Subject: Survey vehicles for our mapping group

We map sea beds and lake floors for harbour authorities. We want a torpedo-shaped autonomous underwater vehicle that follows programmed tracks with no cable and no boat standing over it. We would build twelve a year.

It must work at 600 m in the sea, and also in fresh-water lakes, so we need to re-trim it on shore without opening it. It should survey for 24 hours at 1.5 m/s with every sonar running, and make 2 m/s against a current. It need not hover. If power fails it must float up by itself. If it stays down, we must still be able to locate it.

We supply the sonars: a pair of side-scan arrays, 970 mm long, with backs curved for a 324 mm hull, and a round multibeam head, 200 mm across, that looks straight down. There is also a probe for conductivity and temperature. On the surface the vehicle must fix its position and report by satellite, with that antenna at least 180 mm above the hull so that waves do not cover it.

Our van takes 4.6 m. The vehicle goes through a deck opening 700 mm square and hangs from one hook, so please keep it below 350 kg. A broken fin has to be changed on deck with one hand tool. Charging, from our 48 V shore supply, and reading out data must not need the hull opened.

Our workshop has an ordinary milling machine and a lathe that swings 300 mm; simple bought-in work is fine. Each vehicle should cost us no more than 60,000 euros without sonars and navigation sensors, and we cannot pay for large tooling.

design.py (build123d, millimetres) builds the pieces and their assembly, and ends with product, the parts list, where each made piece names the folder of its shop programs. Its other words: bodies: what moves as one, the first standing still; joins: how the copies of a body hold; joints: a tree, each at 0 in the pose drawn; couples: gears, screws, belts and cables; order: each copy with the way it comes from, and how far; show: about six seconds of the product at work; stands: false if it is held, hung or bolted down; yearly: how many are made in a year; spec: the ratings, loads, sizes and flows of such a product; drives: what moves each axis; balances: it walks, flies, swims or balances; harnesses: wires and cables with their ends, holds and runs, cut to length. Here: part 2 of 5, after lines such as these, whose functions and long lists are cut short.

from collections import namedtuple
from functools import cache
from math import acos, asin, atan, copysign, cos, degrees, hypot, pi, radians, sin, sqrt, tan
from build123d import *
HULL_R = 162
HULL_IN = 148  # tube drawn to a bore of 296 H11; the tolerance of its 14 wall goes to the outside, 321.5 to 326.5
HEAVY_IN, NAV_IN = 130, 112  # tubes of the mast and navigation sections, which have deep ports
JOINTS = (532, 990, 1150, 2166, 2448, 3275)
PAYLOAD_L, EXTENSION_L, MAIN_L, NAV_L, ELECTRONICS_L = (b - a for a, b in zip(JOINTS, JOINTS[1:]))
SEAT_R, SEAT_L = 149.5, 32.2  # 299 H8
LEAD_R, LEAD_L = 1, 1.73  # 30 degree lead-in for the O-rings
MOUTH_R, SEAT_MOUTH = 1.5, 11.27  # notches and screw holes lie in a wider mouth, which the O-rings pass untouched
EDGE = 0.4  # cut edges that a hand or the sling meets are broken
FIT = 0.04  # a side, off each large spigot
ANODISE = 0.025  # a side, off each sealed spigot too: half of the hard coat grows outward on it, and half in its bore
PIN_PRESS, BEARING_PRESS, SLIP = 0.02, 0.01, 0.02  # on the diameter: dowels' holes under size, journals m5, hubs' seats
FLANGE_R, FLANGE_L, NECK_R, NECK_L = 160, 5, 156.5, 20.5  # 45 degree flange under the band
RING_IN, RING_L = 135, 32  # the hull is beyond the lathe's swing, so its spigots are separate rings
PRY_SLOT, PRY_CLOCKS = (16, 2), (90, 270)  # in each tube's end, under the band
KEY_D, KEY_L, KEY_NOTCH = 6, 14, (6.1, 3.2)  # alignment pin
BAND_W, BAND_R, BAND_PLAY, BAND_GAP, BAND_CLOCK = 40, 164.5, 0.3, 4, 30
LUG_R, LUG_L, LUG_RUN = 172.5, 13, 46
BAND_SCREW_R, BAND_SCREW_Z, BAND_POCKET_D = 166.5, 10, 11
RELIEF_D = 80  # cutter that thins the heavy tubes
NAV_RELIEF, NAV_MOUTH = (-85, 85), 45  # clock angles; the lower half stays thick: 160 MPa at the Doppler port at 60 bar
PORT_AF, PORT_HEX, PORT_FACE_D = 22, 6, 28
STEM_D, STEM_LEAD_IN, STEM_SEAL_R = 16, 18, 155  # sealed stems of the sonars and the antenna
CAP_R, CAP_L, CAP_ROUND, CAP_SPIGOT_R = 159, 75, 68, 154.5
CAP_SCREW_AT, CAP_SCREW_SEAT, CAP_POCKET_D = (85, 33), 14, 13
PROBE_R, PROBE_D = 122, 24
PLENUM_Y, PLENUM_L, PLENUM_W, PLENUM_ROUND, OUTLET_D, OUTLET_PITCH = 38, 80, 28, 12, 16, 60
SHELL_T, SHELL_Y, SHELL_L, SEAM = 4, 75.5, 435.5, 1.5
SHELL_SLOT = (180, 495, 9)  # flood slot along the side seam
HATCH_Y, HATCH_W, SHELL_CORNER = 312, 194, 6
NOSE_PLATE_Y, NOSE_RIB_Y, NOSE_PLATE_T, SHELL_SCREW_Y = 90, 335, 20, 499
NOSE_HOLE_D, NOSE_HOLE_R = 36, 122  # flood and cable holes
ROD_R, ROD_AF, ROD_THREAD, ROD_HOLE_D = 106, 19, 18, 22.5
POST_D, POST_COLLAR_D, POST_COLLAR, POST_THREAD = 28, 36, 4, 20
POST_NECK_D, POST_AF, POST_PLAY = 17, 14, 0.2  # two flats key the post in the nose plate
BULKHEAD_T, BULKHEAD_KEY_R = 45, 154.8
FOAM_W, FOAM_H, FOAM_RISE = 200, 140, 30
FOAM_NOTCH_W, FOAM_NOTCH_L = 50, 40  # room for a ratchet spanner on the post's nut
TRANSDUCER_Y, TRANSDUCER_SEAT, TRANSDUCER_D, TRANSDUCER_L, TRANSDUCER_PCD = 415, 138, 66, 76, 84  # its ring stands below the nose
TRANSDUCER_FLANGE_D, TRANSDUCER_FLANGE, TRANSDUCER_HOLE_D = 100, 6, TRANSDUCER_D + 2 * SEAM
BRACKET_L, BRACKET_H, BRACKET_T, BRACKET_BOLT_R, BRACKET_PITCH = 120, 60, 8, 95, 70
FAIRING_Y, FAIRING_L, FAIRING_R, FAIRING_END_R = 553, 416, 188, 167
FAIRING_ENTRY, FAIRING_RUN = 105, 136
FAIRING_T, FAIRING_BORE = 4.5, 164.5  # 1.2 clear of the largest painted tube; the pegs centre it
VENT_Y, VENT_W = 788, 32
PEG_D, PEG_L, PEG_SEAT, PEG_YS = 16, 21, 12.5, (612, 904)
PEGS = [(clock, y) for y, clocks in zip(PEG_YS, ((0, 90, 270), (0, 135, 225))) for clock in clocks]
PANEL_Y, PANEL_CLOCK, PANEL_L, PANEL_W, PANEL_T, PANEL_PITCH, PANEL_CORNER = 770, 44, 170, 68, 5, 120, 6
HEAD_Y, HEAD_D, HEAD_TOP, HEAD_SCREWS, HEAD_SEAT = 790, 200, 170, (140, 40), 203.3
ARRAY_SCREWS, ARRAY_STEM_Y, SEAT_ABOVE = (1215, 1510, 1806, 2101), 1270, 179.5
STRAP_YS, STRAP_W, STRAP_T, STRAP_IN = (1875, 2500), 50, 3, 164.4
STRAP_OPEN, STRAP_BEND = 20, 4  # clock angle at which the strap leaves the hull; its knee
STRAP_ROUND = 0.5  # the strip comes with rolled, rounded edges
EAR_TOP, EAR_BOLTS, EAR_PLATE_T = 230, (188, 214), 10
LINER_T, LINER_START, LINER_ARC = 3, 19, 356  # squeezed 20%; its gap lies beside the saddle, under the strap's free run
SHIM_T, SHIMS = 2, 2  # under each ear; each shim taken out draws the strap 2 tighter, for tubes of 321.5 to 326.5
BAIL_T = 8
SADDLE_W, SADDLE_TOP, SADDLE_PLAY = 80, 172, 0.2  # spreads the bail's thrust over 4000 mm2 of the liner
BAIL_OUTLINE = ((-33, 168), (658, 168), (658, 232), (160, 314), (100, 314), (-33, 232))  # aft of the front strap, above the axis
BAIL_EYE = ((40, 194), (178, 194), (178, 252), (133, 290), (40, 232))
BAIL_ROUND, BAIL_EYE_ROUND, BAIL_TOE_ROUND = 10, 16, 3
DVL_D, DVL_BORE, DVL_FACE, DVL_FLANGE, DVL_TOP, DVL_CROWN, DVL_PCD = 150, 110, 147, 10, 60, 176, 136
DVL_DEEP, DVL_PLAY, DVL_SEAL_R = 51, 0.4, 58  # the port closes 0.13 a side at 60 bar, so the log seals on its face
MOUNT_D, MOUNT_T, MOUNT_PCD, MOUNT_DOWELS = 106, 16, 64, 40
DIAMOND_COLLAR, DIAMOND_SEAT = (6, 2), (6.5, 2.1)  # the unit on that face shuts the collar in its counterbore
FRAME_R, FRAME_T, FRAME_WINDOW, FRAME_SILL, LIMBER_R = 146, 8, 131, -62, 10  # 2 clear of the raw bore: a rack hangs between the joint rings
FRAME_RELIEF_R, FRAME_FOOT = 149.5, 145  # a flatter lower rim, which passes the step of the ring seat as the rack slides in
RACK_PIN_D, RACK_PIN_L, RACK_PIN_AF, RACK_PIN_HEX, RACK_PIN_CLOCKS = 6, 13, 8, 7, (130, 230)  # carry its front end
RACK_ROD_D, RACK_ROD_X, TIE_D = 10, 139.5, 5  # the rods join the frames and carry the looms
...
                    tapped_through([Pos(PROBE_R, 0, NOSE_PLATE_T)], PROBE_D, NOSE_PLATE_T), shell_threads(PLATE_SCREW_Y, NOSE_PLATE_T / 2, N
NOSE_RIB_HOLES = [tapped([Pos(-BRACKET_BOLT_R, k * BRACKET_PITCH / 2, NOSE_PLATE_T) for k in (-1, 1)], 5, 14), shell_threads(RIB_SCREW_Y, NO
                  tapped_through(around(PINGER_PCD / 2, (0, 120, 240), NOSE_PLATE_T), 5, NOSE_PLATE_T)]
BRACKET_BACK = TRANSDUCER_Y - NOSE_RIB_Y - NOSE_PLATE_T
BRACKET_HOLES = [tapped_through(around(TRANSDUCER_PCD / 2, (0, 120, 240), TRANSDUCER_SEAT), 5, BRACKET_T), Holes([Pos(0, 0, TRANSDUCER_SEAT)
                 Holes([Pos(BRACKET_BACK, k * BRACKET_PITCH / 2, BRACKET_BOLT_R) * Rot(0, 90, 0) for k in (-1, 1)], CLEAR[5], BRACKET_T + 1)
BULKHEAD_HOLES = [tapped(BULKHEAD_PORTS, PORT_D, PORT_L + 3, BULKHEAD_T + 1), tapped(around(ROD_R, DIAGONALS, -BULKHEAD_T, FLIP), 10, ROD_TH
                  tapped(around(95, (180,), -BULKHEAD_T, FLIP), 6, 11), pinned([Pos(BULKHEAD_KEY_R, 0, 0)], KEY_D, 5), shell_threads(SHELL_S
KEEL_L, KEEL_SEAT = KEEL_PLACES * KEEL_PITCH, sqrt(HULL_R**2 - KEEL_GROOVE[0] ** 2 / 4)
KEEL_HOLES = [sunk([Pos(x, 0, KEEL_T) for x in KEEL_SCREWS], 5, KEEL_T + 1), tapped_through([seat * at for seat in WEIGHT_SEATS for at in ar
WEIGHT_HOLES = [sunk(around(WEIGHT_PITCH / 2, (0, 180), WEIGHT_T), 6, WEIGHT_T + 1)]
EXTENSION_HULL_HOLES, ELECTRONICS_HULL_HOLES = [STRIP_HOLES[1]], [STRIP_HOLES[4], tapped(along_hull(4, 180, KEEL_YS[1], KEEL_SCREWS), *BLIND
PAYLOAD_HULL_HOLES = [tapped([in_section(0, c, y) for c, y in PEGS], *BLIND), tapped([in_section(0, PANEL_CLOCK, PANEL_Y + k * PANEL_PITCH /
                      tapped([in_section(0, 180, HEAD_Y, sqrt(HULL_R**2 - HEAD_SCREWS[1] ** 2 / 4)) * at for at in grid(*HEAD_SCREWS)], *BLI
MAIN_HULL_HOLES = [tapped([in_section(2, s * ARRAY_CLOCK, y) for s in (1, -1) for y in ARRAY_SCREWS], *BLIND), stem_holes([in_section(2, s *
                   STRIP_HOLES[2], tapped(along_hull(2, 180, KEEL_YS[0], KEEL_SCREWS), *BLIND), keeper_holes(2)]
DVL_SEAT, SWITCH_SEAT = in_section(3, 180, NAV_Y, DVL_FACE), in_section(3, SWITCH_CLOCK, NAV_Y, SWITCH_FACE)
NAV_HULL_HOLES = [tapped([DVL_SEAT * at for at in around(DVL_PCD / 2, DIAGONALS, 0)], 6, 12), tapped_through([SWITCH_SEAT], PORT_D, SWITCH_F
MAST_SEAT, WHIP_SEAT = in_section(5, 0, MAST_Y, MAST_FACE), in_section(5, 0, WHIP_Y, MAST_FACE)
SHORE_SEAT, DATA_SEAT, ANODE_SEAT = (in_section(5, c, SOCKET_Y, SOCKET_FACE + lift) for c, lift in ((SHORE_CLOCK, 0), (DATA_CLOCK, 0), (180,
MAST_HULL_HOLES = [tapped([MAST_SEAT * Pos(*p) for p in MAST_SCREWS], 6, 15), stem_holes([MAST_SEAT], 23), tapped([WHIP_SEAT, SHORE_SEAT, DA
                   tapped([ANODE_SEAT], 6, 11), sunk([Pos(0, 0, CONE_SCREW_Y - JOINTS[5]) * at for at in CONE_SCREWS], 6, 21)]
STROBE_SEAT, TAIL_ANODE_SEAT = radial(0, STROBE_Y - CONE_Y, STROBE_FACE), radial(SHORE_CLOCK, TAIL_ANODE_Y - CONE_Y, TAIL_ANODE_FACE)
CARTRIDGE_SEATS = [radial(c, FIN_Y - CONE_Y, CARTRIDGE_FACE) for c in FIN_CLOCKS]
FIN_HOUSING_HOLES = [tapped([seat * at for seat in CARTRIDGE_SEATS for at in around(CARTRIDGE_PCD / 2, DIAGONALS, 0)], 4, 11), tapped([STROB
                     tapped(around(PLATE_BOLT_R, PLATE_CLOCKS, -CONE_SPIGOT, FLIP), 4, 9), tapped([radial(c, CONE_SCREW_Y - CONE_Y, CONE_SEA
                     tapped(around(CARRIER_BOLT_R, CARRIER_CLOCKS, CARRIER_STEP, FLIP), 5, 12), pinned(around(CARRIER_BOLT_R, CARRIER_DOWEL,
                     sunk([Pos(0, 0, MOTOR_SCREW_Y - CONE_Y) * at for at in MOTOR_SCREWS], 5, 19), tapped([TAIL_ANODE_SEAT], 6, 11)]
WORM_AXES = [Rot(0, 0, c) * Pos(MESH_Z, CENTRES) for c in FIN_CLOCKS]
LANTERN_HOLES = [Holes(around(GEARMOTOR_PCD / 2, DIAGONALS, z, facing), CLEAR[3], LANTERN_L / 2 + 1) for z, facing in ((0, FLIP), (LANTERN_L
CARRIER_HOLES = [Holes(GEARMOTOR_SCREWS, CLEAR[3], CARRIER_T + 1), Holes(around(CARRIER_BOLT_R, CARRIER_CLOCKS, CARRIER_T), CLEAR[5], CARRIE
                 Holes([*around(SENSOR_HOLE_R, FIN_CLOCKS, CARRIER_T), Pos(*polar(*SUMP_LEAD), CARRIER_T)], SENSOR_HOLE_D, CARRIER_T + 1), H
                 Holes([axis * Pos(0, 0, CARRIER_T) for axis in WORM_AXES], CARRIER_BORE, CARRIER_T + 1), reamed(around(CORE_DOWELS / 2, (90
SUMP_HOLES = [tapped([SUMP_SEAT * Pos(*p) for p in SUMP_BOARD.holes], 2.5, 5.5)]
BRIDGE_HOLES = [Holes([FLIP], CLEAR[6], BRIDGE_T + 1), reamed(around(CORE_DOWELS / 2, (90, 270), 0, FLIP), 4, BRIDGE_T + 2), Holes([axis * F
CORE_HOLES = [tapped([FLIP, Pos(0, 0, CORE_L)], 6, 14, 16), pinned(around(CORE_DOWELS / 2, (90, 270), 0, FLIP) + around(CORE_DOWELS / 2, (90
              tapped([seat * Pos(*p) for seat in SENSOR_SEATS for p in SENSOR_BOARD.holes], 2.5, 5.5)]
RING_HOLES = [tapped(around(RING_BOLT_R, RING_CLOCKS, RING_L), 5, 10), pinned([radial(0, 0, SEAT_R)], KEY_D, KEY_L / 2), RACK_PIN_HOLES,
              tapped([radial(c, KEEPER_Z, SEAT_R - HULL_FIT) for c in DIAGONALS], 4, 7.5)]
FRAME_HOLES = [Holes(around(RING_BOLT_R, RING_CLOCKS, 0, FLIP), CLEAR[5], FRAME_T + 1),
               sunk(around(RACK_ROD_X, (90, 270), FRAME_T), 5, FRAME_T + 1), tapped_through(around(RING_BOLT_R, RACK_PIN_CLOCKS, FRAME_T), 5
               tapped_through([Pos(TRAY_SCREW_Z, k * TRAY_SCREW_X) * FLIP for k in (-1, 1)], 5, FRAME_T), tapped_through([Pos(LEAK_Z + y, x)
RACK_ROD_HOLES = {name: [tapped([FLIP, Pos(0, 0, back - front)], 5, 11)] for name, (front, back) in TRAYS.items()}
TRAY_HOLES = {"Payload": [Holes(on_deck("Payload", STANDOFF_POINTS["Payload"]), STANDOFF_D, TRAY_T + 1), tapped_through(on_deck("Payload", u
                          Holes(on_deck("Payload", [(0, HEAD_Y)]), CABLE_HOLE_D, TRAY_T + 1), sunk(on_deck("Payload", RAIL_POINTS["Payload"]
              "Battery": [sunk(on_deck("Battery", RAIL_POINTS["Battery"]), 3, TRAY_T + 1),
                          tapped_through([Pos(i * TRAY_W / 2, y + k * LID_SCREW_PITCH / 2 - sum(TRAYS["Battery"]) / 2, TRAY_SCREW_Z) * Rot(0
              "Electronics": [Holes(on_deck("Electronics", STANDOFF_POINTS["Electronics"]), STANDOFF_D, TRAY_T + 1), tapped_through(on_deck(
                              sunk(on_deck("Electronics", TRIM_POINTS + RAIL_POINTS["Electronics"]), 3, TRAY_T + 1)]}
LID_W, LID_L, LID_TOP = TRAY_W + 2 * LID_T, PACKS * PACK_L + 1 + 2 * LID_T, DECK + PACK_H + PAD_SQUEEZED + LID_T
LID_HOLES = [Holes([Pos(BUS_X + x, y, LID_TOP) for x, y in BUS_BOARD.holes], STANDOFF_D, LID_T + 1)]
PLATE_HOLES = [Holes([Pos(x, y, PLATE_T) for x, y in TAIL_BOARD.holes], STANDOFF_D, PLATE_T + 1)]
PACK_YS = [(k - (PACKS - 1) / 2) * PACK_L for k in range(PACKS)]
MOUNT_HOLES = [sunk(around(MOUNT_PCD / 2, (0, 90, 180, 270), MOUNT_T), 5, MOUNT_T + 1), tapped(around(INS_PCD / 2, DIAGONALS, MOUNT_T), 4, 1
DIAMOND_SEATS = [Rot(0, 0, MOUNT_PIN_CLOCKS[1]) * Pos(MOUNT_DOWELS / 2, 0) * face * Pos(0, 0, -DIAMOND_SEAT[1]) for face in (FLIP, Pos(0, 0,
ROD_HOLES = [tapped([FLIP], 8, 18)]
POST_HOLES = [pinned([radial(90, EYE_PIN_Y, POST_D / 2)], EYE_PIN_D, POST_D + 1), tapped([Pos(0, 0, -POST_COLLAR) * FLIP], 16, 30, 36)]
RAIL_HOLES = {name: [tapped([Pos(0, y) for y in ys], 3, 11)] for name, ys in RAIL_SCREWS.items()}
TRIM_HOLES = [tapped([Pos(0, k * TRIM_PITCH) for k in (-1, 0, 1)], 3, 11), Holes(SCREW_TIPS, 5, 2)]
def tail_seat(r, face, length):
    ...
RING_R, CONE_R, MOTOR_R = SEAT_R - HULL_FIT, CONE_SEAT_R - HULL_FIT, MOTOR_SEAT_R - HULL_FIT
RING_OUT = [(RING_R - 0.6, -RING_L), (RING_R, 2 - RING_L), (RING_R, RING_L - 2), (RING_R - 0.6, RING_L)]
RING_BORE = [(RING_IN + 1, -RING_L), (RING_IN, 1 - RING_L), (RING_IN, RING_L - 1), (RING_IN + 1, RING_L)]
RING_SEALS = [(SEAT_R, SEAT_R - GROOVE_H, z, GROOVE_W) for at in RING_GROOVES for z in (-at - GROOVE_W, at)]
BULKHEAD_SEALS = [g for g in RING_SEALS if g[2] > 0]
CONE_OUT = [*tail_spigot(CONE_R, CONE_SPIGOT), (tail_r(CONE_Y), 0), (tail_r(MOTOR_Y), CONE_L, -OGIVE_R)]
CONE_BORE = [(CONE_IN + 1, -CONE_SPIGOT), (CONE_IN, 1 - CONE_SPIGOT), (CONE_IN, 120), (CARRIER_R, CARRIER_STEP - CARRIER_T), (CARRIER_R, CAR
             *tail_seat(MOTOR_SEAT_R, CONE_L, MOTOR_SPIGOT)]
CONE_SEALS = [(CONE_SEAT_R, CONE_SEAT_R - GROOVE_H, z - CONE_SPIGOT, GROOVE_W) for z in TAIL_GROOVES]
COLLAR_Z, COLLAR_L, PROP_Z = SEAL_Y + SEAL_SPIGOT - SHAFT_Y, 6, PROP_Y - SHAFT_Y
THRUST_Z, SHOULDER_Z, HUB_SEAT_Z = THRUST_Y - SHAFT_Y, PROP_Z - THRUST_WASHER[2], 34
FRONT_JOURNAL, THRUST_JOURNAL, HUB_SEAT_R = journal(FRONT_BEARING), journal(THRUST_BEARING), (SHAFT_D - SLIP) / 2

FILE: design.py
SHAFT_OUT = [(7, 0), (FRONT_JOURNAL, 0.5), (FRONT_JOURNAL, 10), (9, 10), (9, 21), (SHAFT_D / 2, 22), (SHAFT_D / 2, HUB_SEAT_Z - 1), (HUB_SEAT_R, HUB_SEAT_Z), (HUB_SEAT_R, THRUST_Z),
             (THRUST_JOURNAL, THRUST_Z), (THRUST_JOURNAL, COLLAR_Z), (13, COLLAR_Z), (13, COLLAR_Z + COLLAR_L), (SHAFT_D / 2, COLLAR_Z + COLLAR_L), (SHAFT_D / 2, SHOULDER_Z - 1.5),
             (SHAFT_D / 2 - 0.5, SHOULDER_Z), (SHAFT_NOSE_D / 2 - 0.02, SHOULDER_Z), (SHAFT_NOSE_D / 2 - 0.02, 197.5), (7.48, 198), (6, 198), (6, SHAFT_L - 1.2), (4.8, SHAFT_L)]
SHAFT_RELIEFS = [(SHAFT_D / 2, 9.2, 31, 3), (6, 4.7, 198, 4)]
CARTRIDGE_R, FIN_SEAT_R, STOCK_COLLAR_Z = CARTRIDGE_D / 2 - 0.02 - ANODISE, FIN_BEARING[1] / 2, FIN_BEARING_ZS[1] + FIN_BEARING[2]
FIN_SHOULDER_R = FIN_SEAT_R - 2.5
CARTRIDGE_OUT = [(CARTRIDGE_R - 1, CARTRIDGE_FOOT), (CARTRIDGE_R, CARTRIDGE_FOOT + 2), (CARTRIDGE_R, CARTRIDGE_FACE), (CARTRIDGE_FLANGE_D / 2, CARTRIDGE_FACE), (CARTRIDGE_FLANGE_D / 2, CARTRIDGE_FLANGE),
                 (CARTRIDGE_BOSS_D / 2, CARTRIDGE_FLANGE), (CARTRIDGE_BOSS_D / 2, CARTRIDGE_TOP)]
CARTRIDGE_BORE = [(FIN_SEAT_R + 0.5, CARTRIDGE_FOOT), (FIN_SEAT_R, CARTRIDGE_FOOT + 0.5), (FIN_SEAT_R, STOCK_COLLAR_Z), (FIN_SHOULDER_R, STOCK_COLLAR_Z), (FIN_SHOULDER_R, STOCK_STEP + 1),
                  (STOCK_BORE / 2, STOCK_STEP + 1), (STOCK_BORE / 2, CARTRIDGE_TOP)]
CARTRIDGE_SEALS = [(CARTRIDGE_D / 2, CARTRIDGE_D / 2 - SMALL_GROOVE_H, CARTRIDGE_GROOVE, SMALL_GROOVE_W)]
ROTARY_SEALS = [(STOCK_D / 2, STOCK_D / 2 + ROTARY_H, z, ROTARY_W) for z in ROTARY_GROOVES]
CIRCLIP_GROOVE = [(FIN_SEAT_R, CIRCLIP[0] / 2, FIN_BEARING_ZS[0] - CIRCLIP[2], CIRCLIP[2])]
SPACER_L = FIN_BEARING_ZS[1] - FIN_BEARING_ZS[0] - FIN_BEARING[2]
SPACER_OUT = [(FIN_SEAT_R - 0.35, 0), (FIN_SEAT_R - 0.05, 0.3), (FIN_SEAT_R - 0.05, SPACER_L - 0.3), (FIN_SEAT_R - 0.35, SPACER_L)]
SPACER_BORE = [(FIN_SHOULDER_R, 0), (FIN_SHOULDER_R, SPACER_L)]
WHEEL_SEAT_R, FIN_JOURNAL = (WHEEL_SEAT_D - SLIP) / 2, journal(FIN_BEARING)
STOCK_OUT = [(WHEEL_SEAT_R - 0.5, STOCK_FOOT), (WHEEL_SEAT_R, STOCK_FOOT + 0.5), (WHEEL_SEAT_R, FIN_BEARING_ZS[0]), (FIN_JOURNAL - 0.4, FIN_BEARING_ZS[0]), (FIN_JOURNAL, FIN_BEARING_ZS[0] + 0.8),
             (FIN_JOURNAL, STOCK_COLLAR_Z), (STOCK_COLLAR_D / 2, STOCK_COLLAR_Z), (STOCK_COLLAR_D / 2, STOCK_STEP), (STOCK_D / 2, STOCK_STEP), (STOCK_D / 2, STOCK_TAPER[0]),
             (STOCK_NECK_D / 2, STOCK_TAPER[1]), (STOCK_NECK_D / 2, TANG_Z), (TANG_D / 2, TANG_Z + 4), (TANG_D / 2, STOCK_TOP - 3), (TANG_D / 2 - 1, STOCK_TOP)]
WHEEL_L = FIN_BEARING_ZS[0] - WHEEL_Z
WHEEL_BORE = [(WHEEL_SEAT_D / 2, 0), (WHEEL_SEAT_D / 2, WHEEL_L - 0.4), (WHEEL_SEAT_D / 2 + 0.4, WHEEL_L)]
WORM_TIP, WORM_ROOT, WORM_JOURNAL = WORM_D / 2 + MODULE, WORM_D / 2 - 1.25 * MODULE, journal(WORM_BEARING)
GEARMOTOR_Y = CARRIER_Y + LANTERN_SEAT - LANTERN_L
COUPLING_Z = GEARMOTOR_Y + GEARMOTOR_SHAFT[1] - WORM_Y
STUB_R, STUB_END = (GEARMOTOR_SHAFT[0] - SLIP) / 2, COUPLING_Z + COUPLING_GAP
WORM_OUT = [(STUB_R - 0.4, STUB_END), (STUB_R, STUB_END + 0.4), (STUB_R, 0), (5.6, 0), (WORM_JOURNAL, 0.4), (WORM_JOURNAL, 5), (7.2, 5), (7.2, 6), (WORM_TIP, 6),
            (WORM_TIP, WORM_THREAD[1]), (7.2, WORM_THREAD[1]), (7.2, WORM_L - 5), (WORM_JOURNAL, WORM_L - 5), (WORM_JOURNAL, WORM_L - 0.4), (5.6, WORM_L)]
WORM_NECKS = [(WORM_TIP, 6.2, 15, WORM_THREAD[0] - 15), (WORM_TIP, 6.2, WORM_THREAD[1], 9)]
LANTERN_R, LANTERN_IN = GEARMOTOR_D / 2, GEARMOTOR_BOSS[0] / 2 + 0.02
LANTERN_OUT = [(LANTERN_R - 0.3, 0), (LANTERN_R, 0.3), (LANTERN_R, LANTERN_L - 0.3), (LANTERN_R - 0.3, LANTERN_L)]
LANTERN_BORE = [(LANTERN_IN + 0.3, 0), (LANTERN_IN, 0.3), (LANTERN_IN, LANTERN_L)]
BRIDGE_SEAT = WORM_BEARING[2] + WORM_PLAY + WORM_SHIM
CARRIER_OUT = [(CARRIER_R - FIT, 0), (CARRIER_R - FIT, CARRIER_T - 1), (CARRIER_R - FIT - 1, CARRIER_T)]
MOUNT_OUT = [(MOUNT_D / 2 - 0.5, 0), (MOUNT_D / 2, 0.5), (MOUNT_D / 2, MOUNT_T - 0.5), (MOUNT_D / 2 - 0.5, MOUNT_T)]
PEG_OUT = [(PEG_D / 2 - 0.7, 0), (PEG_D / 2 - 0.2, 0.5), (PEG_D / 2 - 0.2, PEG_L - 0.5), (PEG_D / 2 - 0.7, PEG_L)]
PEG_BORE = [(CLEAR[5] / 2, 0), (CLEAR[5] / 2, PEG_SEAT), (5, PEG_SEAT), (5, PEG_L)]
POST_STUD_Y, POST_END = (NOSE_PLATE_Y + NOSE_PLATE_T + beyond for beyond in (-4, POST_THREAD))
POST_OUT = [(POST_COLLAR_D / 2, -POST_COLLAR), (POST_COLLAR_D / 2, 0), (POST_D / 2 - 0.1, 0), (POST_D / 2 - 0.1, NOSE_PLATE_Y), (POST_NECK_D / 2, NOSE_PLATE_Y),
            (POST_NECK_D / 2, POST_STUD_Y - 1), (POST_NECK_D / 2 - 1, POST_STUD_Y), (6, POST_STUD_Y), (6, POST_END - 1.2), (4.8, POST_END)]
POST_RELIEF = [(6, 4.7, POST_STUD_Y, 3.5)]
ROD_STUD = [(5, ROD_L), (5, ROD_L + ROD_THREAD - 1), (4, ROD_L + ROD_THREAD)]
ROD_RELIEF = [(5, 3.9, ROD_L, 3)]
RACK_PIN_NOSE = [(RACK_PIN_D / 2, RACK_PIN_HEX), (RACK_PIN_D / 2, RACK_PIN_HEX + RACK_PIN_L - 6), (1, RACK_PIN_HEX + RACK_PIN_L)]
RACK_PIN_STUD, RACK_PIN_RELIEF = [(1.9, -FRAME_T), (2.5, 0.6 - FRAME_T), (2.5, 0)], [(2.5, 1.95, -2, 2)]
FLANK_L = FLANGE_L + FLANGE_R - NECK_R
BAND_GROOVE = [(FLANGE_R, 0), (FLANGE_R, FLANGE_L), (NECK_R, FLANK_L), (NECK_R, NECK_L)]
STRAP_OUT = STRAP_IN + STRAP_T
EAR_IN = BAIL_T / 2 + SHIMS * SHIM_T
EAR_FACE = EAR_IN + STRAP_T
STRAP_FLAT = (STRAP_OUT + STRAP_BEND) * tan(radians(STRAP_OPEN)) - (EAR_FACE + STRAP_BEND) / cos(radians(STRAP_OPEN))
EAR_ROOT = (STRAP_OUT + STRAP_BEND) * cos(radians(STRAP_OPEN)) + STRAP_FLAT * sin(radians(STRAP_OPEN))


# ================================================================ pressure hull
@cache
def joint_end(mouth=0):
    """What is machined off a tube's end: band groove, ring seat, pin notch, pry slots, and a heavy tube's mouth."""
    with BuildPart() as cut:
        revolve(outline([*BAND_GROOVE, (HULL_R - EDGE, NECK_L), (HULL_R + 1, NECK_L + EDGE + 1), (HULL_R + 1, 0)]), Axis.Z)
        revolve(section([(SEAT_R + MOUTH_R, 0), (SEAT_R + MOUTH_R, SEAT_MOUTH), (SEAT_R + LEAD_R, SEAT_MOUTH), (SEAT_R, SEAT_MOUTH + LEAD_L),
                         (SEAT_R, SEAT_L), (HULL_IN, SEAT_L), (HULL_IN, mouth or SEAT_L + 1)]), Axis.Z)
        with Locations((NECK_R, 0, 0)):
            Box(20, *KEY_NOTCH, align=ON)
        with PolarLocations(NECK_R, len(PRY_CLOCKS), PRY_CLOCKS[0]):
            Box(20, *PRY_SLOT, align=ON)
    return cut.part


def hull_section(length, holes=(), inside=HULL_IN, mouth=0):
    with BuildPart() as hull:
        with BuildSketch():
            Circle(HULL_R)
            Circle(inside, mode=CUT)
        extrude(amount=length)
        add([at * joint_end(mouth) for at in (Pos(), Pos(0, 0, length) * FLIP)], mode=CUT)
        if holes:
            add(bores(holes), mode=CUT)
    return hull.part


def relief(clocks):
    """Where a heavy tube is thinned to the common wall."""
    mid, inner = sum(clocks) / 2, HULL_IN - RELIEF_D
    with BuildSketch() as sketch:
        with BuildLine():
            ThreePointArc(polar(HULL_IN, clocks[0]), polar(HULL_IN, mid), polar(HULL_IN, clocks[1]))
            ThreePointArc(polar(inner, clocks[0]), polar(inner, mid), polar(inner, clocks[1]))
            for clock, way in zip(clocks, (-180, 180)):
                CenterArc(polar(HULL_IN - RELIEF_D / 2, clock), RELIEF_D / 2, clock, way)
        make_face()
    return sketch.sketch


def make_payload_hull():
    return hull_section(PAYLOAD_L, PAYLOAD_HULL_HOLES)


def make_extension_hull():
    return hull_section(EXTENSION_L, EXTENSION_HULL_HOLES)


def make_main_hull():
    return hull_section(MAIN_L, MAIN_HULL_HOLES)


def make_electronics_hull():
    return hull_section(ELECTRONICS_L, ELECTRONICS_HULL_HOLES)


def make_navigation_hull():
    with BuildPart() as hull:
        add(hull_section(NAV_L, inside=NAV_IN, mouth=NAV_MOUTH))
        extrude(relief(NAV_RELIEF), NAV_L, dir=(0, 0, 1), mode=CUT)
        with Locations(DVL_SEAT):
            Cylinder(DVL_D / 2 + 0.5, 30, align=ON, mode=CUT)
            Cylinder(DVL_BORE / 2, DVL_DEEP, align=UNDER, mode=CUT)
            Cone(DVL_BORE / 2, DVL_BORE / 2 + LEAD_R, LEAD_L, align=UNDER, mode=CUT)
        with Locations(SWITCH_SEAT):
            Cylinder(PORT_FACE_D / 2, 5, align=ON, mode=CUT)
        add(bores(NAV_HULL_HOLES), mode=CUT)
    return hull.part


def make_mast_hull():
    length = CONE_Y - JOINTS[5]
    seat = length - CONE_SPIGOT - 0.5
    with BuildPart() as hull:
        revolve(section([(HULL_R, 0), (HULL_R, OGIVE_Y - JOINTS[5]), (tail_r(CONE_Y), length, -OGIVE_R)],
                        [(HEAVY_IN, 0), (HEAVY_IN, seat), (CONE_SEAT_R, seat), *tail_seat(CONE_SEAT_R, length, CONE_SPIGOT)]), Axis.Z)
        add(joint_end(MAST_MOUTH), mode=CUT)
        extrude(relief(MAST_RELIEF), MAST_RELIEF_L, dir=(0, 0, 1), mode=CUT)
        with BuildSketch(Plane(MAST_SEAT * Pos(FOOT_X, 0))):
            RectangleRounded(FOOT_L + 1, FOOT_W + 1, FOOT_ROUND)
        extrude(amount=20, mode=CUT)
        for seat, d in ((SHORE_SEAT, SHORE_D), (DATA_SEAT, DATA_D), (ANODE_SEAT, SHORE_D)):
            with Locations(seat):
                Cylinder(d / 2, 20, align=ON, mode=CUT)
        add(bores(MAST_HULL_HOLES), mode=CUT)
    return hull.part


def turned(outside, inside=None, rings=(), holes=()):
    with BuildPart() as piece:
        revolve(section(outside, inside), Axis.Z)
        if rings:
            revolve(grooves(rings), Axis.Z, mode=CUT)
        if holes:
            add(bores(holes), mode=CUT)
    return piece.part


def make_joint_ring():
    return turned(RING_OUT, RING_BORE, RING_SEALS, RING_HOLES)


def band_edge():
    """A band half seen along the hull: lug, back, lug, inside."""
    gap, lip = BAND_GAP / 2, NECK_R + BAND_PLAY
    foot, run = sqrt(lip**2 - gap**2), sqrt(BAND_R**2 - LUG_RUN**2)
    lug = [(LUG_R - EDGE, gap), (LUG_R, gap + EDGE), (LUG_R, gap + LUG_L)]
    return [(foot, gap, lip), *lug, (run, LUG_RUN), (-run, LUG_RUN, -BAND_R), *[(-x, y) for x, y in lug[::-1]], (-foot, gap)]


BAND_SEATS = [[Pos(side * BAND_SCREW_R, BAND_GAP / 2 + LUG_L, k * BAND_SCREW_Z) * Rot(-90, 0, 0) for k in (-1, 1)] for side in (1, -1)]
BAND_HOLES = [Holes([at * Pos(0, 0, -LUG_L) * FLIP for at in BAND_SEATS[0]], CLEAR[6], LUG_L + 1), tapped_through([at * Pos(0, 0, -LUG_L) * FLIP for at in BAND_SEATS[1]], 6, LUG_L)]


def make_band_half():
    floor = FLANGE_L - BAND_PLAY
    with BuildPart() as band:
        extrude(outline(band_edge(), Plane.XY), BAND_W / 2, both=True)
        chamfer(band.faces().filter_by(Plane.XY).edges(), EDGE)
        revolve(outline([(NECK_R, -FLANK_L), (FLANGE_R + BAND_PLAY, -floor), (FLANGE_R + BAND_PLAY, floor), (NECK_R, FLANK_L)]), Axis.Z, mode=CUT)
        with BuildSketch(*[Plane(at * Pos(copysign(BAND_POCKET_D / 2, at.position.X), 0)) for at in BAND_SEATS[0] + BAND_SEATS[1]]):
            SlotCenterToCenter(BAND_POCKET_D, BAND_POCKET_D)  # open outward, so that no thin lip is left
        extrude(amount=LUG_RUN, mode=CUT)
        chamfer(band.edges(Select.NEW), EDGE)
        add(bores(BAND_HOLES), mode=CUT)
    return band.part


def make_bulkhead():
    with BuildPart() as bulkhead:
        revolve(outline([(0, -BULKHEAD_T), (BULKHEAD_R, -BULKHEAD_T), (BULKHEAD_R, -NECK_L), *[(r, -z) for r, z in BAND_GROOVE[::-1]],
                         (RING_R, 0), (RING_R, RING_L - LEAD_L), (RING_R - LEAD_R, RING_L), (RING_IN, RING_L), (RING_IN, 0), (0, 0)]), Axis.Z)
        revolve(grooves(BULKHEAD_SEALS), Axis.Z, mode=CUT)
        add(bores(BULKHEAD_HOLES), mode=CUT)
    return bulkhead.part

# ================================================================ flooded nose
def make_nose_cap():
    with BuildPart() as cap:
        revolve(section([(CAP_R - CAP_ROUND, 0), (CAP_R, CAP_ROUND, -CAP_ROUND), (CAP_R, CAP_L), (CAP_SPIGOT_R, CAP_L), (CAP_SPIGOT_R, NOSE_PLATE_Y)], [(POST_D / 2, 0), (POST_D / 2, NOSE_PLATE_Y)]), Axis.Z)
        with Locations(*CAP_SCREWS):
            CounterBoreHole(CLEAR[6] / 2, CAP_POCKET_D / 2, CAP_SCREW_SEAT)
        with Locations((PROBE_R, 0, 0)):
            Hole(PROBE_D / 2 + 0.5)
        with BuildSketch(Plane((PROBE_R, 0, PLENUM_Y))):
            RectangleRounded(PLENUM_W, PLENUM_L, PLENUM_ROUND)
        extrude(amount=NOSE_PLATE_Y, mode=CUT)
    return cap.part


def make_tow_post():
    with BuildPart() as post:
        add(turned(POST_OUT, None, POST_RELIEF, POST_HOLES))
        with Locations((0, 0, NOSE_PLATE_Y)), GridLocations(POST_AF + POST_D, 0, 2, 1):
            Box(POST_D, POST_D, NOSE_PLATE_T, align=ON, mode=CUT)
    return post.part


def nose_plate_sketch():
    with BuildSketch() as post_hole:
        Circle((POST_NECK_D + POST_PLAY) / 2)
        Rectangle(POST_AF + POST_PLAY, POST_D, mode=Mode.INTERSECT)
    with BuildSketch() as plate:
        Circle(NOSE_PLATE_R)
        add(post_hole.sketch, mode=CUT)
        with Locations(*around(NOSE_HOLE_R, (90, 180, 270), 0)):
            Circle(NOSE_HOLE_D / 2, mode=CUT)
        with Locations((PROBE_R, 0)), GridLocations(0, OUTLET_PITCH, 1, 2):
            Circle(OUTLET_D / 2, mode=CUT)
    return plate.sketch


def make_nose_plate():
    with BuildPart() as plate:
        extrude(nose_plate_sketch(), NOSE_PLATE_T)
        add(bores(NOSE_PLATE_HOLES), mode=CUT)
    return plate.part


def nose_rib_sketch():
    with BuildSketch() as rib:
        Circle(NOSE_RIB_R)
        with PolarLocations(NOSE_HOLE_R, 4):
            Circle(NOSE_HOLE_D / 2, mode=CUT)
        with PolarLocations(ROD_R, 4, 45):
            Circle(ROD_HOLE_D / 2, mode=CUT)
    return rib.sketch


def make_nose_rib():
    with BuildPart() as rib:
        extrude(nose_rib_sketch(), NOSE_PLATE_T)
        add(bores(NOSE_RIB_HOLES), mode=CUT)
    return rib.part


def make_nose_rod():
    with BuildPart() as rod:
        with BuildSketch():
            RegularPolygon(ROD_AF / 2, 6, major_radius=False)
        extrude(amount=ROD_L)
        revolve(section(ROD_STUD), Axis.Z)
        revolve(grooves(ROD_RELIEF), Axis.Z, mode=CUT)
        add(bores(ROD_HOLES), mode=CUT)
    return rod.part


def make_transducer_bracket():
    x, z = BRACKET_BACK, TRANSDUCER_SEAT
    with BuildPart() as bracket:
        extrude(outline([(x, z), (x - BRACKET_L, z), (x - BRACKET_L, z - BRACKET_T), (x - BRACKET_T, z - BRACKET_T), (x - BRACKET_T, z - BRACKET_H), (x, z - BRACKET_H)]), TRANSDUCER_FLANGE_D / 2, both=True)
        add(bores(BRACKET_HOLES), mode=CUT)
    return bracket.part


FOAM_L = NOSE_RIB_Y - NOSE_PLATE_Y - NOSE_PLATE_T
FOAM_HOLES = [Holes(around(ROD_R, (45, 315), FOAM_L), ROD_HOLE_D, FOAM_L + 1)]


def make_foam_block():
    with BuildPart() as foam:
        with Locations((FOAM_RISE, 0, 0)):
            Box(FOAM_H, FOAM_W, FOAM_L, align=ON)
        with BuildSketch():
            SlotCenterPoint((FOAM_RISE - FOAM_H / 2, 0), (0, 0), FOAM_NOTCH_W)
        extrude(amount=FOAM_NOTCH_L, mode=CUT)
        add(bores(FOAM_HOLES), mode=CUT)
    return foam.part


@cache
def nose_skin():
    with BuildPart() as skin:
        revolve(section([(CAP_R, 0), (HULL_R, SHELL_L)], [(CAP_R - SHELL_T, 0), (HULL_R - SHELL_T, SHELL_L)]), Axis.Z)
    return skin.part


def nose_quarter():
    with BuildPart() as shell:
        add(nose_skin())
        with Locations((SEAM, SEAM, 0)):
            Box(HULL_R, HULL_R, SHELL_L, align=Align.MIN, mode=Mode.INTERSECT)
    return shell.part


def make_lower_shell():
    with BuildPart() as shell:
        add(nose_quarter())
        with Locations(radial(0, TRANSDUCER_Y - SHELL_Y)):
            Cylinder(TRANSDUCER_HOLE_D / 2, HULL_R + 1, align=ON, mode=CUT)
        add(bores(LOWER_SHELL_HOLES[1]), mode=CUT)
    return shell.part


def make_lower_port_shell():
    with BuildPart() as shell:
        add(make_lower_shell())
        mirror(about=Plane.XZ, mode=Mode.REPLACE)
    return shell.part


def hatch_notch(gap=0):
    with BuildSketch(Plane.YZ) as notch:
        with Locations((0, HATCH_Y - SHELL_Y + gap)):
            RectangleRounded(HATCH_W - 2 * gap, SHELL_L + SHELL_Y - HATCH_Y + 2 * SHELL_CORNER, SHELL_CORNER, align=(Align.CENTER, Align.MIN))
    return notch.sketch


def flood_slot():
    start, end, wide = SHELL_SLOT
    with BuildSketch(Plane.XZ) as slot:
        with Locations((0, (start + end) / 2 - SHELL_Y)):
            RectangleRounded(2 * wide, end - start, SHELL_CORNER)
    return slot.sketch


def make_port_shell():
    with BuildPart() as shell:
        add(nose_quarter())
        extrude(hatch_notch(), HULL_R, mode=CUT)
        extrude(flood_slot(), -HULL_R, mode=CUT)
        add(bores([shell_screws(UPPER_SPOTS)]), mode=CUT)
    return shell.part


def make_starboard_shell():
    with BuildPart() as shell:
        add(make_port_shell())
        mirror(about=Plane.XZ, mode=Mode.REPLACE)
    return shell.part


def make_hatch():
    with BuildPart() as hatch:
        extrude(hatch_notch(1.5 * SEAM), HULL_R + 1)
        add(Rot(0, 0, 180) * nose_skin(), mode=Mode.INTERSECT)
        add(bores([shell_screws(HATCH_SPOTS)]), mode=CUT)
    return hatch.part


# ================================================================ payload fairing
def fairing_line(wall=0):
    """The barrel's outline, a wall inside its skin."""
    rise = FAIRING_R - FAIRING_END_R
    entry, run = ((length**2 + rise**2) / (2 * rise) - wall for length in (FAIRING_ENTRY, FAIRING_RUN))
    end = lambda radius, length: FAIRING_R - wall - radius + sqrt(radius**2 - (length - wall) ** 2)
    return [(end(entry, FAIRING_ENTRY), wall), (FAIRING_R - wall, FAIRING_ENTRY, -entry), (FAIRING_R - wall, FAIRING_L - FAIRING_RUN), (end(run, FAIRING_RUN), FAIRING_L - wall, -run)]


FAIRING_HOLES = [Holes([radial(c, y - FAIRING_Y, FAIRING_R - 2) for c, y in PEGS], PEG_D, 12)]


def make_fairing():
    with BuildPart() as fairing:
        revolve(section(fairing_line()), Axis.Z)
        revolve(section(fairing_line(FAIRING_T)), Axis.Z, mode=CUT)
        Hole(FAIRING_BORE)
        with Locations(radial(180, HEAD_Y - FAIRING_Y)):
            Cylinder(HEAD_D / 2 + 2, FAIRING_R + 1, align=ON, mode=CUT)
        for clock, y, *size in ((0, VENT_Y, VENT_W, VENT_W), (PANEL_CLOCK, PANEL_Y, PANEL_L, PANEL_W)):
            with BuildSketch(Plane(radial(clock, y - FAIRING_Y))):
                RectangleRounded(*size, PANEL_CORNER)
            extrude(amount=FAIRING_R + 1, mode=CUT)
        add(bores(FAIRING_HOLES), mode=CUT)
    return fairing.part


def make_fairing_peg():
    return turned(PEG_OUT, PEG_BORE)


def make_side_panel():
    along = Rot(0, 90, 0)
    with BuildPart() as panel:
        with BuildSketch():
            RectangleRounded(PANEL_L - 2, PANEL_W - 2, PANEL_CORNER)
        extrude(amount=FAIRING_R + 1)
        Cylinder(FAIRING_R - PANEL_T, PANEL_L, rotation=along, mode=CUT)
        with GridLocations(PANEL_PITCH, 0, 2, 1):
            Cylinder(10, FAIRING_R, align=ON)
        Cylinder(FAIRING_R, PANEL_L, rotation=along, mode=Mode.INTERSECT)
        Cylinder(HULL_R, PANEL_L, rotation=along, mode=CUT)
        with Locations((0, 0, SEAT_ABOVE)), GridLocations(PANEL_PITCH, 0, 2, 1):
            Cylinder(5, 20, align=ON, mode=CUT)
            Hole(CLEAR[5] / 2)
    return panel.part


def make_head_saddle():
    with BuildPart() as saddle:
        with Locations((0, 0, HEAD_TOP)):
            Cylinder(HEAD_D / 2, 38, align=UNDER)
        Cylinder(HULL_R, HEAD_D + 2, rotation=(0, 90, 0), mode=CUT)
        with Locations((0, 0, HEAD_TOP)):
            Hole(STEM_D / 2 + 1)
        with Locations(*grid(*HEAD_SCREWS, HEAD_TOP)):
            Hole(CLEAR[5] / 2)
    return saddle.part


# ================================================================ lifting bail
def bail_sketch():
    with BuildSketch() as eye:
        Polygon(*BAIL_EYE, align=None)
        fillet(eye.vertices(), BAIL_EYE_ROUND)
    with BuildSketch() as plate:
        Polygon(*BAIL_OUTLINE, align=None)
        fillet(plate.vertices().sort_by(Axis.Y)[2:], BAIL_ROUND)
        fillet(plate.vertices().sort_by(Axis.Y)[:2], BAIL_TOE_ROUND)
        add(eye.sketch, mode=CUT)
        with Locations(*[(y - STRAP_YS[0], SADDLE_TOP) for y in STRAP_YS]):
            Rectangle(STRAP_W + 2 * SADDLE_PLAY, SADDLE_TOP - STRAP_IN, align=(Align.CENTER, Align.MAX), mode=CUT)
        with Locations(*[(y - STRAP_YS[0], h) for y in STRAP_YS for h in EAR_BOLTS]):
            Circle(CLEAR[10] / 2, mode=CUT)
    return plate.sketch


def make_bail():
    with BuildPart() as bail:
        extrude(bail_sketch(), BAIL_T)
        chamfer(bail.faces().filter_by(Plane.XY).edges(), EDGE)
    return bail.part


def saddle_sketch():
    """It fills the wedge between the liner and the strap's two free runs."""
    apex = (STRAP_IN - SADDLE_PLAY) / cos(radians(STRAP_OPEN))
    top, tip = (apex - SADDLE_TOP) / tan(radians(STRAP_OPEN)), apex - SADDLE_W / 2 * tan(radians(STRAP_OPEN))
    foot = sqrt(STRAP_IN**2 - SADDLE_W**2 / 4)
    return outline([(SADDLE_TOP, -top), (SADDLE_TOP, top), (tip, SADDLE_W / 2), (foot, SADDLE_W / 2), (foot, -SADDLE_W / 2, STRAP_IN), (tip, -SADDLE_W / 2)], Plane.XY)


def make_bail_saddle():
    with BuildPart() as saddle:
        extrude(saddle_sketch(), STRAP_W / 2, both=True)
    return saddle.part


def make_strap():
    def face(r, ear):
        """One face of the strip, from the top of one ear round the hull to the other."""
        (x, y), (dx, dy), bend = polar(r, STRAP_OPEN), polar(STRAP_FLAT, STRAP_OPEN - 90), STRAP_OUT + STRAP_BEND - r
        return [(EAR_TOP, -ear), (EAR_ROOT, -ear), (x + dx, -y - dy, -bend), (x, -y), (0, -r, r), (-r, 0, r), (0, r, r), (x, y, r), (x + dx, y + dy), (EAR_ROOT, ear, -bend), (EAR_TOP, ear)]

    with BuildPart() as strap:
        extrude(outline(face(STRAP_OUT, EAR_FACE), Plane.XY), STRAP_W / 2, both=True)
        extrude(outline(face(STRAP_IN, EAR_IN), Plane.XY), STRAP_W / 2, both=True, mode=CUT)
        fillet(strap.faces().filter_by(Plane.XY).edges().filter_by(Axis.Y, reverse=True), STRAP_ROUND)
        with Locations(*[Pos(h, 0, 0) * Rot(90, 0, 0) for h in EAR_BOLTS]):
            Hole(CLEAR[10] / 2)
    return strap.part


def ear_plate_sketch():
    with BuildSketch() as plate:
        with Locations((EAR_TOP, 0)):
            Rectangle(EAR_TOP - EAR_ROOT + STRAP_BEND, STRAP_W, align=(Align.MAX, Align.CENTER))
        with Locations(*[(h, 0) for h in EAR_BOLTS]):
            Circle(CLEAR[10] / 2, mode=CUT)
    return plate.sketch


def make_ear_plate():
    """Its rounded foot fills the strap's knee, so that the strip carries the lift in tension."""
    with BuildPart() as plate:
        extrude(ear_plate_sketch(), EAR_PLATE_T)
        fillet(plate.edges().filter_by(Axis.Y).group_by(Axis.X)[0].sort_by(Axis.Z)[0], STRAP_BEND)
    return plate.part


def make_strap_shim():
    with BuildPart() as shim:
        extrude(ear_plate_sketch(), SHIM_T)
    return shim.part


def make_strap_liner():  # ribbed rubber, whose ribs the strap squeezes; drawn plain
    with BuildPart() as liner:
        with BuildSketch(Plane.XZ.rotated((0, 0, LINER_START))):
            with Locations((HULL_R + LINER_T / 2, 0)):
                Rectangle(LINER_T, STRAP_W)
        revolve(axis=Axis.Z, revolution_arc=LINER_ARC)
    return liner.part


# ================================================================ trim
def make_keel_rail():
    with BuildPart() as rail:
        Box(KEEL_L, KEEL_W, KEEL_T, align=ON)
        Box(KEEL_L, *KEEL_GROOVE, align=ON, mode=CUT)  # it sits on the tube by both edges of this groove
        add(bores(KEEL_HOLES), mode=CUT)
    return rail.part


def make_trim_weight():
    with BuildPart() as weight:
        Box(WEIGHT_L, WEIGHT_W, WEIGHT_T, align=ON)
        add(bores(WEIGHT_HOLES), mode=CUT)
    return weight.part


# ================================================================ racks
def frame_sketch():
    with BuildSketch() as window:
        Circle(FRAME_WINDOW)
        split(bisect_by=Plane.YZ.offset(FRAME_SILL))
        fillet(window.vertices().group_by(Axis.X)[0], 10)
    with BuildSketch() as frame:
        Circle(FRAME_R)
        with Locations((FRAME_RELIEF_R - FRAME_FOOT, 0)):
            Circle(FRAME_RELIEF_R, mode=Mode.INTERSECT)
        add(window.sketch, mode=CUT)
        with Locations((-FRAME_R, 0)):
            Circle(LIMBER_R, mode=CUT)
    return frame.sketch


def make_rack_frame():
    with BuildPart() as frame:
        extrude(frame_sketch(), FRAME_T)
        add(bores(FRAME_HOLES), mode=CUT)
    return frame.part


def make_rack_pin():
    with BuildPart() as pin:
        with BuildSketch():
            RegularPolygon(RACK_PIN_AF / 2, 6, major_radius=False)
        extrude(amount=RACK_PIN_HEX)
        for line in (RACK_PIN_NOSE, RACK_PIN_STUD):
            revolve(section(line), Axis.Z)
        revolve(grooves(RACK_PIN_RELIEF), Axis.Z, mode=CUT)
    return pin.part


def rack_rod(name):
    with BuildPart() as rod:
        Cylinder(RACK_ROD_D / 2, TRAYS[name][1] - TRAYS[name][0], align=ON)
        add(bores(RACK_ROD_HOLES[name]), mode=CUT)
    return rod.part


def make_payload_rod():
    return rack_rod("Payload")


def make_battery_rod():
    return rack_rod("Battery")


def make_electronics_rod():
    return rack_rod("Electronics")


def channel(plane, wide, floor, rim, t, bend):
    """Section of a sheet with its outer face at floor and both edges bent as far as rim."""
    up, x, out = (1 if rim > floor else -1), wide / 2, bend + t
    return outline([(-x, rim), (-x, floor + up * out), (out - x, floor, -up * out), (x - out, floor), (x, floor + up * out, -up * out), (x, rim), (x - t, rim),
                    (x - t, floor + up * out), (x - out, floor + up * t, up * bend), (out - x, floor + up * t), (t - x, floor + up * out, up * bend), (t - x, rim)], plane)


def tray(name):
    length, floor = TRAYS[name][1] - TRAYS[name][0], DECK - TRAY_T
    with BuildPart() as pan:
        extrude(channel(Plane.XZ, TRAY_W, floor, floor + TRAY_H, TRAY_T, TRAY_BEND), length / 2 - TRAY_BEND - 2 * TRAY_T, both=True)
        extrude(channel(Plane.YZ, length, floor, floor + TRAY_H, TRAY_T, TRAY_BEND), TRAY_END_W / 2, both=True)
        with Locations(*[Pos(k * TRAY_SCREW_X, 0, TRAY_SCREW_Z) * Rot(90, 0, 0) for k in (-1, 1)]):
            Hole(CLEAR[5] / 2)
        add(bores(TRAY_HOLES[name]), mode=CUT)
    return pan.part


def make_payload_tray():
    return tray("Payload")


def make_battery_tray():
    return tray("Battery")


def make_electronics_tray():
    return tray("Electronics")


def make_battery_lid():
    with BuildPart() as lid:
        extrude(channel(Plane.XZ, LID_W, LID_TOP, LID_FOOT, LID_T, LID_BEND), LID_L / 2 - LID_BEND - 2 * LID_T, both=True)
        extrude(channel(Plane.YZ, LID_L, LID_TOP, LID_TOP - LID_TAB, LID_T, LID_BEND), TRAY_END_W / 2, both=True)
        for zs, d in (((TRAY_SCREW_Z,), CLEAR[3]), (LID_TIE_Z, TIE_D)):
            with Locations(*[Pos(0, k * LID_SCREW_PITCH / 2, z) * Rot(0, 90, 0) for k in (-1, 1) for z in zs]):
                Hole(d / 2)
        with Locations(*[(PACK_SOCKET_X, y) for y in PACK_YS]):
            Hole(CABLE_HOLE_D / 2)
        add(bores(LID_HOLES), mode=CUT)
    return lid.part


PAD_L = PACKS * PACK_L - 10


def make_battery_pad():
    with BuildPart() as pad:
        Box(PAD_W, PAD_L, PAD_T, align=ON)
    return pad.part


RAIL_SECTION = [(-RAIL_W / 2, 0), (RAIL_W / 2, 0), *[(x, TRAY_T - DECK - sqrt(RAIL_R**2 - (RAIL_X + x) ** 2)) for x in (RAIL_W / 2, -RAIL_W / 2)]]


def rack_rail(name):
    """Its sole is bevelled to the bore, and its ends slope like a sledge's."""
    with BuildPart() as rail:
        extrude(outline(RAIL_SECTION), rail_length(name) / 2, both=True)
        with BuildSketch(Plane.YZ):
            Trapezoid(rail_length(name), TRAY_H, RAIL_SLOPE, rotation=180, align=(Align.CENTER, Align.MIN))
        extrude(amount=RAIL_W, both=True, mode=Mode.INTERSECT)
        add(bores(RAIL_HOLES[name]), mode=CUT)
    return rail.part


def make_payload_rail():
    return rack_rail("Payload")


def make_tray_rail():
    return rack_rail("Battery")


def make_electronics_rail():
    return rack_rail("Electronics")


def make_trim_bar():
    with BuildPart() as bar:
        Box(TRIM_W, TRIM_L, TRIM_H, align=UNDER)
        add(bores(TRIM_HOLES), mode=CUT)
    return bar.part


def make_inertial_mount():
    with BuildPart() as mount:
        add(turned(MOUNT_OUT, holes=MOUNT_HOLES))
        with Locations(*DIAMOND_SEATS):
            Cylinder(DIAMOND_SEAT[0] / 2, DIAMOND_SEAT[1], align=ON, mode=CUT)
    return mount.part


def board_plate_sketch():
    with BuildSketch() as plate:
        Circle(PLATE_R)
        Rectangle(2 * PLATE_R + 2, PLATE_H, mode=Mode.INTERSECT)
        with Locations(*[polar(PLATE_BOLT_R, 90 - c) for c in PLATE_CLOCKS]):
            Circle(CLEAR[4] / 2, mode=CUT)
        with GridLocations(PLATE_TIE_PITCH, 2 * PLATE_TIE_Z, 10, 2):
            Circle(TIE_D / 2, mode=CUT)
    return plate.sketch


def make_board_plate():
    with BuildPart() as plate:
        extrude(board_plate_sketch(), PLATE_T)
        add(bores(PLATE_HOLES), mode=CUT)
    return plate.part


# ================================================================ boards
def bare_board(size, hole=3.2):
    with BuildPart() as board:
        with BuildSketch():
            Rectangle(size.w, size.l)
            with Locations(*size.holes):
                Circle(hole / 2, mode=CUT)
        extrude(amount=size.t)
    return board.part


def make_bus_board():
    return bare_board(BUS_BOARD)


def make_power_board():
    return bare_board(POWER_BOARD)


def make_main_board():
    return bare_board(MAIN_BOARD)


def make_payload_board():
    return bare_board(PAYLOAD_BOARD)


def make_tail_board():
    d, apart, above = PHASE_PEGS
    with BuildPart() as board:
        add(bare_board(TAIL_BOARD))
        with Locations(Pos(*PHASE_SOCKET) * Pos(0, above)), GridLocations(apart, 0, 2, 1):
            Hole(d / 2)
    return board.part


def make_fin_sensor_board():
    return bare_board(SENSOR_BOARD, CLEAR[2.5])


def make_leak_probe():
    return bare_board(LEAK_BOARD)


def make_tail_probe():
    return bare_board(SUMP_BOARD, CLEAR[2.5])


# ================================================================ mast
def make_mast():
    with BuildPart() as mast:
        with BuildSketch(Plane.XY.offset(MAST_FACE)):
            with Locations((FOOT_X, 0)):
                RectangleRounded(FOOT_L, FOOT_W, FOOT_ROUND)
        extrude(amount=FOOT_T)
        fillet(mast.edges().group_by(Axis.Z)[-1], 2)
        loft([foil(Plane.XY.offset(z), *row) for z, *row in MAST_ROWS])
        for z, inset in ((POD_Z - 10, 12), (POD_Z, 0), (POD_Z + POD_H, 0)):
            with BuildSketch(Plane.XY.offset(z)):
                Ellipse(POD_L / 2 - inset / 3, POD_W / 2 - inset)
        loft(ruled=True)
        with BuildSketch(Plane.XY.offset(POD_Z + POD_WALL)):
            Ellipse(POD_L / 2 - POD_WALL, POD_W / 2 - POD_WALL)
        extrude(amount=POD_H, mode=CUT)
        with Locations((0, 0, POD_Z)):
            Hole(STEM_D / 2 + 0.75)
        with Locations((MAST_Y - WHIP_Y, 0, MAST_FACE)):
            Cylinder(PORT_FACE_D / 2, FOOT_T, align=ON, mode=CUT)
        add(bores([sunk([Pos(x, y, MAST_FACE + FOOT_T) for x, y in MAST_SCREWS], 6, FOOT_T)]), mode=CUT)
    return mast.part


def make_mast_cap():
    with BuildPart() as cap:
        for share, inset in ((0, 0), (0.45, 2), (0.8, 7), (1, 15)):
            with BuildSketch(Plane.XY.offset(share * POD_CAP)):
                Ellipse(POD_L / 2 - inset, POD_W / 2 - inset)
        loft()
        with BuildSketch():
            Ellipse(POD_L / 2 - POD_WALL - 0.2, POD_W / 2 - POD_WALL - 0.2)
        extrude(amount=-3)
    return cap.part


# ================================================================ fin drives
def make_fin_housing():
    with BuildPart() as housing:
        revolve(section(CONE_OUT, CONE_BORE), Axis.Z)
        revolve(grooves(CONE_SEALS), Axis.Z, mode=CUT)
        with Locations(*CARTRIDGE_SEATS):
            Cylinder(CARTRIDGE_FLANGE_D / 2 + 0.5, 30, align=ON, mode=CUT)
            Cylinder(CARTRIDGE_D / 2, 30, align=UNDER, mode=CUT)
            Cone(CARTRIDGE_D / 2, CARTRIDGE_D / 2 + LEAD_R, LEAD_L, align=UNDER, mode=CUT)
        for seat, d in ((STROBE_SEAT, PORT_FACE_D), (TAIL_ANODE_SEAT, SHORE_D)):
            with Locations(seat):
                Cylinder(d / 2, 20, align=ON, mode=CUT)
        add(bores(FIN_HOUSING_HOLES), mode=CUT)
    return housing.part

def make_carrier():
    with BuildPart() as carrier:
        revolve(section(CARRIER_OUT), Axis.Z)
        with Locations(*WORM_AXES):
            Cylinder(LANTERN_R + FIT, LANTERN_SEAT, align=ON, mode=CUT)
            with Locations((0, 0, CARRIER_T)):
                Cylinder(WORM_BEARING[1] / 2, WORM_BEARING[2], align=UNDER, mode=CUT)
                Cone(WORM_BEARING[1] / 2, WORM_BEARING[1] / 2 + 0.3, 0.3, align=UNDER, mode=CUT)
        add(bores(CARRIER_HOLES + SUMP_HOLES), mode=CUT)
    return carrier.part


def make_motor_lantern():
    return turned(LANTERN_OUT, LANTERN_BORE, holes=LANTERN_HOLES)


def make_carrier_post():
    with BuildPart() as post:
        with BuildSketch():
            RegularPolygon(CORE_AF / 2, 6, major_radius=False, rotation=30)
        extrude(amount=CORE_L)
        add(bores(CORE_HOLES), mode=CUT)
    return post.part


def bridge_sketch():
    with BuildSketch() as star:
        Circle(BRIDGE_HUB)
        for axis in WORM_AXES:
            SlotCenterPoint(axis.position / 2, axis.position, 2 * BRIDGE_LOBE)
        fillet(star.vertices().filter_by(lambda v: abs(hypot(v.X, v.Y) - BRIDGE_HUB) < 0.01 and abs(v.Y) > 0.01), 7)
    return star.sketch


def make_carrier_bridge():
    with BuildPart() as bridge:
        extrude(bridge_sketch(), BRIDGE_T)
        with Locations(*WORM_AXES):
            Cylinder(WORM_BEARING[1] / 2, BRIDGE_SEAT, align=ON, mode=CUT)
            Cone(WORM_BEARING[1] / 2 + 0.3, WORM_BEARING[1] / 2, 0.3, align=ON, mode=CUT)
        add(bores(BRIDGE_HOLES), mode=CUT)
    return bridge.part


WORM_GAP = WORM_LEAD / 2 - 2.5 * MODULE * tan(radians(PRESSURE_ANGLE))  # the groove's width at its root
WORM_PHASE = FIN_Y - WORM_Y - WORM_LEAD / 4  # a groove crosses +x here


def make_worm():
    deep, start = WORM_TIP + 0.2 - WORM_ROOT, WORM_PHASE - 4 * WORM_LEAD
    mouth = WORM_GAP / 2 + deep * tan(radians(PRESSURE_ANGLE))
    with BuildPart() as turn:
        with BuildLine() as path:
            Helix(WORM_LEAD, WORM_LEAD, WORM_D / 2, center=(0, 0, start))
        sweep(outline([(WORM_ROOT, start - WORM_GAP / 2), (WORM_ROOT + deep, start - mouth), (WORM_ROOT + deep, start + mouth), (WORM_ROOT, start + WORM_GAP / 2)]), path.line, is_frenet=True)
    with BuildPart() as worm:
        revolve(section(WORM_OUT), Axis.Z)
        revolve(grooves(WORM_NECKS), Axis.Z, mode=CUT)
        for k in range(8):
            add(Pos(0, 0, k * WORM_LEAD) * turn.part, mode=CUT)
        with Locations(radial(90, STUB_END + COUPLING_HUB / 2, GEARMOTOR_SHAFT[0] / 2 - SET_FLAT)):
            Box(COUPLING_HUB, GEARMOTOR_SHAFT[0], SET_FLAT, align=ON, mode=CUT)
    return worm.part


def wheel_teeth(z):
    """The involute outline at height z. The teeth wrap round the worm, and lean by its lead angle, so that they bear along a line."""
    h, worm, rise = z - WHEEL_W / 2, WORM_D / 2, WORM_LEAD / 2 / pi
    throat = lambda r: CENTRES - sqrt(r**2 - h**2)
    root, tip, shift = throat(worm + 1.25 * MODULE), min(throat(worm - MODULE), WHEEL_R + 1.5 * MODULE), throat(worm) - WHEEL_R
    involute = lambda a: tan(a) - a
    flanks = []
    for side in (-1, 1):
        angle = atan(tan(radians(PRESSURE_ANGLE)) * (1 - shift / worm) - side * rise * h / worm**2)
        half = lambda r: (WORM_LEAD / 4 - BACKLASH / 2 + shift * tan(angle)) / WHEEL_R + involute(angle) - involute(acos(min(1, WHEEL_R * cos(angle) / r)))
        flanks.append([(r, degrees(rise * asin(h / worm) / WHEEL_R + side * half(r))) for r in (root, (root + tip) / 2, tip)])
    with BuildSketch(Plane.XY.offset(z)) as teeth:
        with BuildLine():
            for k in range(TEETH):
                at = lambda point, k=k: polar(point[0], point[1] + 360 * k / TEETH)
                for flank in flanks:
                    ThreePointArc(*map(at, flank))
                RadiusArc(at(flanks[0][2]), at(flanks[1][2]), -tip)
                RadiusArc(at(flanks[1][0]), at(flanks[0][0], k + 1), -root)
        make_face()
    return teeth.sketch


def make_worm_wheel():  # a stock wheel, as the shop's hob cuts no throat; it runs in synthetic worm gear grease
    with BuildPart() as wheel:
        loft([wheel_teeth(k * WHEEL_W / 4) for k in range(5)], ruled=True)
        with Locations((0, 0, WHEEL_W)):
            Cylinder(WHEEL_HUB_D / 2, WHEEL_L - WHEEL_W, align=ON)
        revolve(section(WHEEL_BORE), Axis.Z, mode=CUT)
        Box(WHEEL_SEAT_D / 2 + WHEEL_KEYWAY_HUB, WHEEL_KEY[0], WHEEL_L, align=(Align.MIN, Align.CENTER, Align.MIN), mode=CUT)
        with Locations(radial(180, WHEEL_SET_Z - WHEEL_Z)):
            Cylinder(2, WHEEL_HUB_D, align=ON, mode=CUT)
    return wheel.part


def stop_sector():
    """Corners of the gap in which the stop pin swings."""
    back = -PIN_D / 2 / sin(radians(FIN_STOP))
    return [(back, 0), *[(back + polar(30, k * FIN_STOP)[0], polar(30, k * FIN_STOP)[1]) for k in (-1, 1)]]
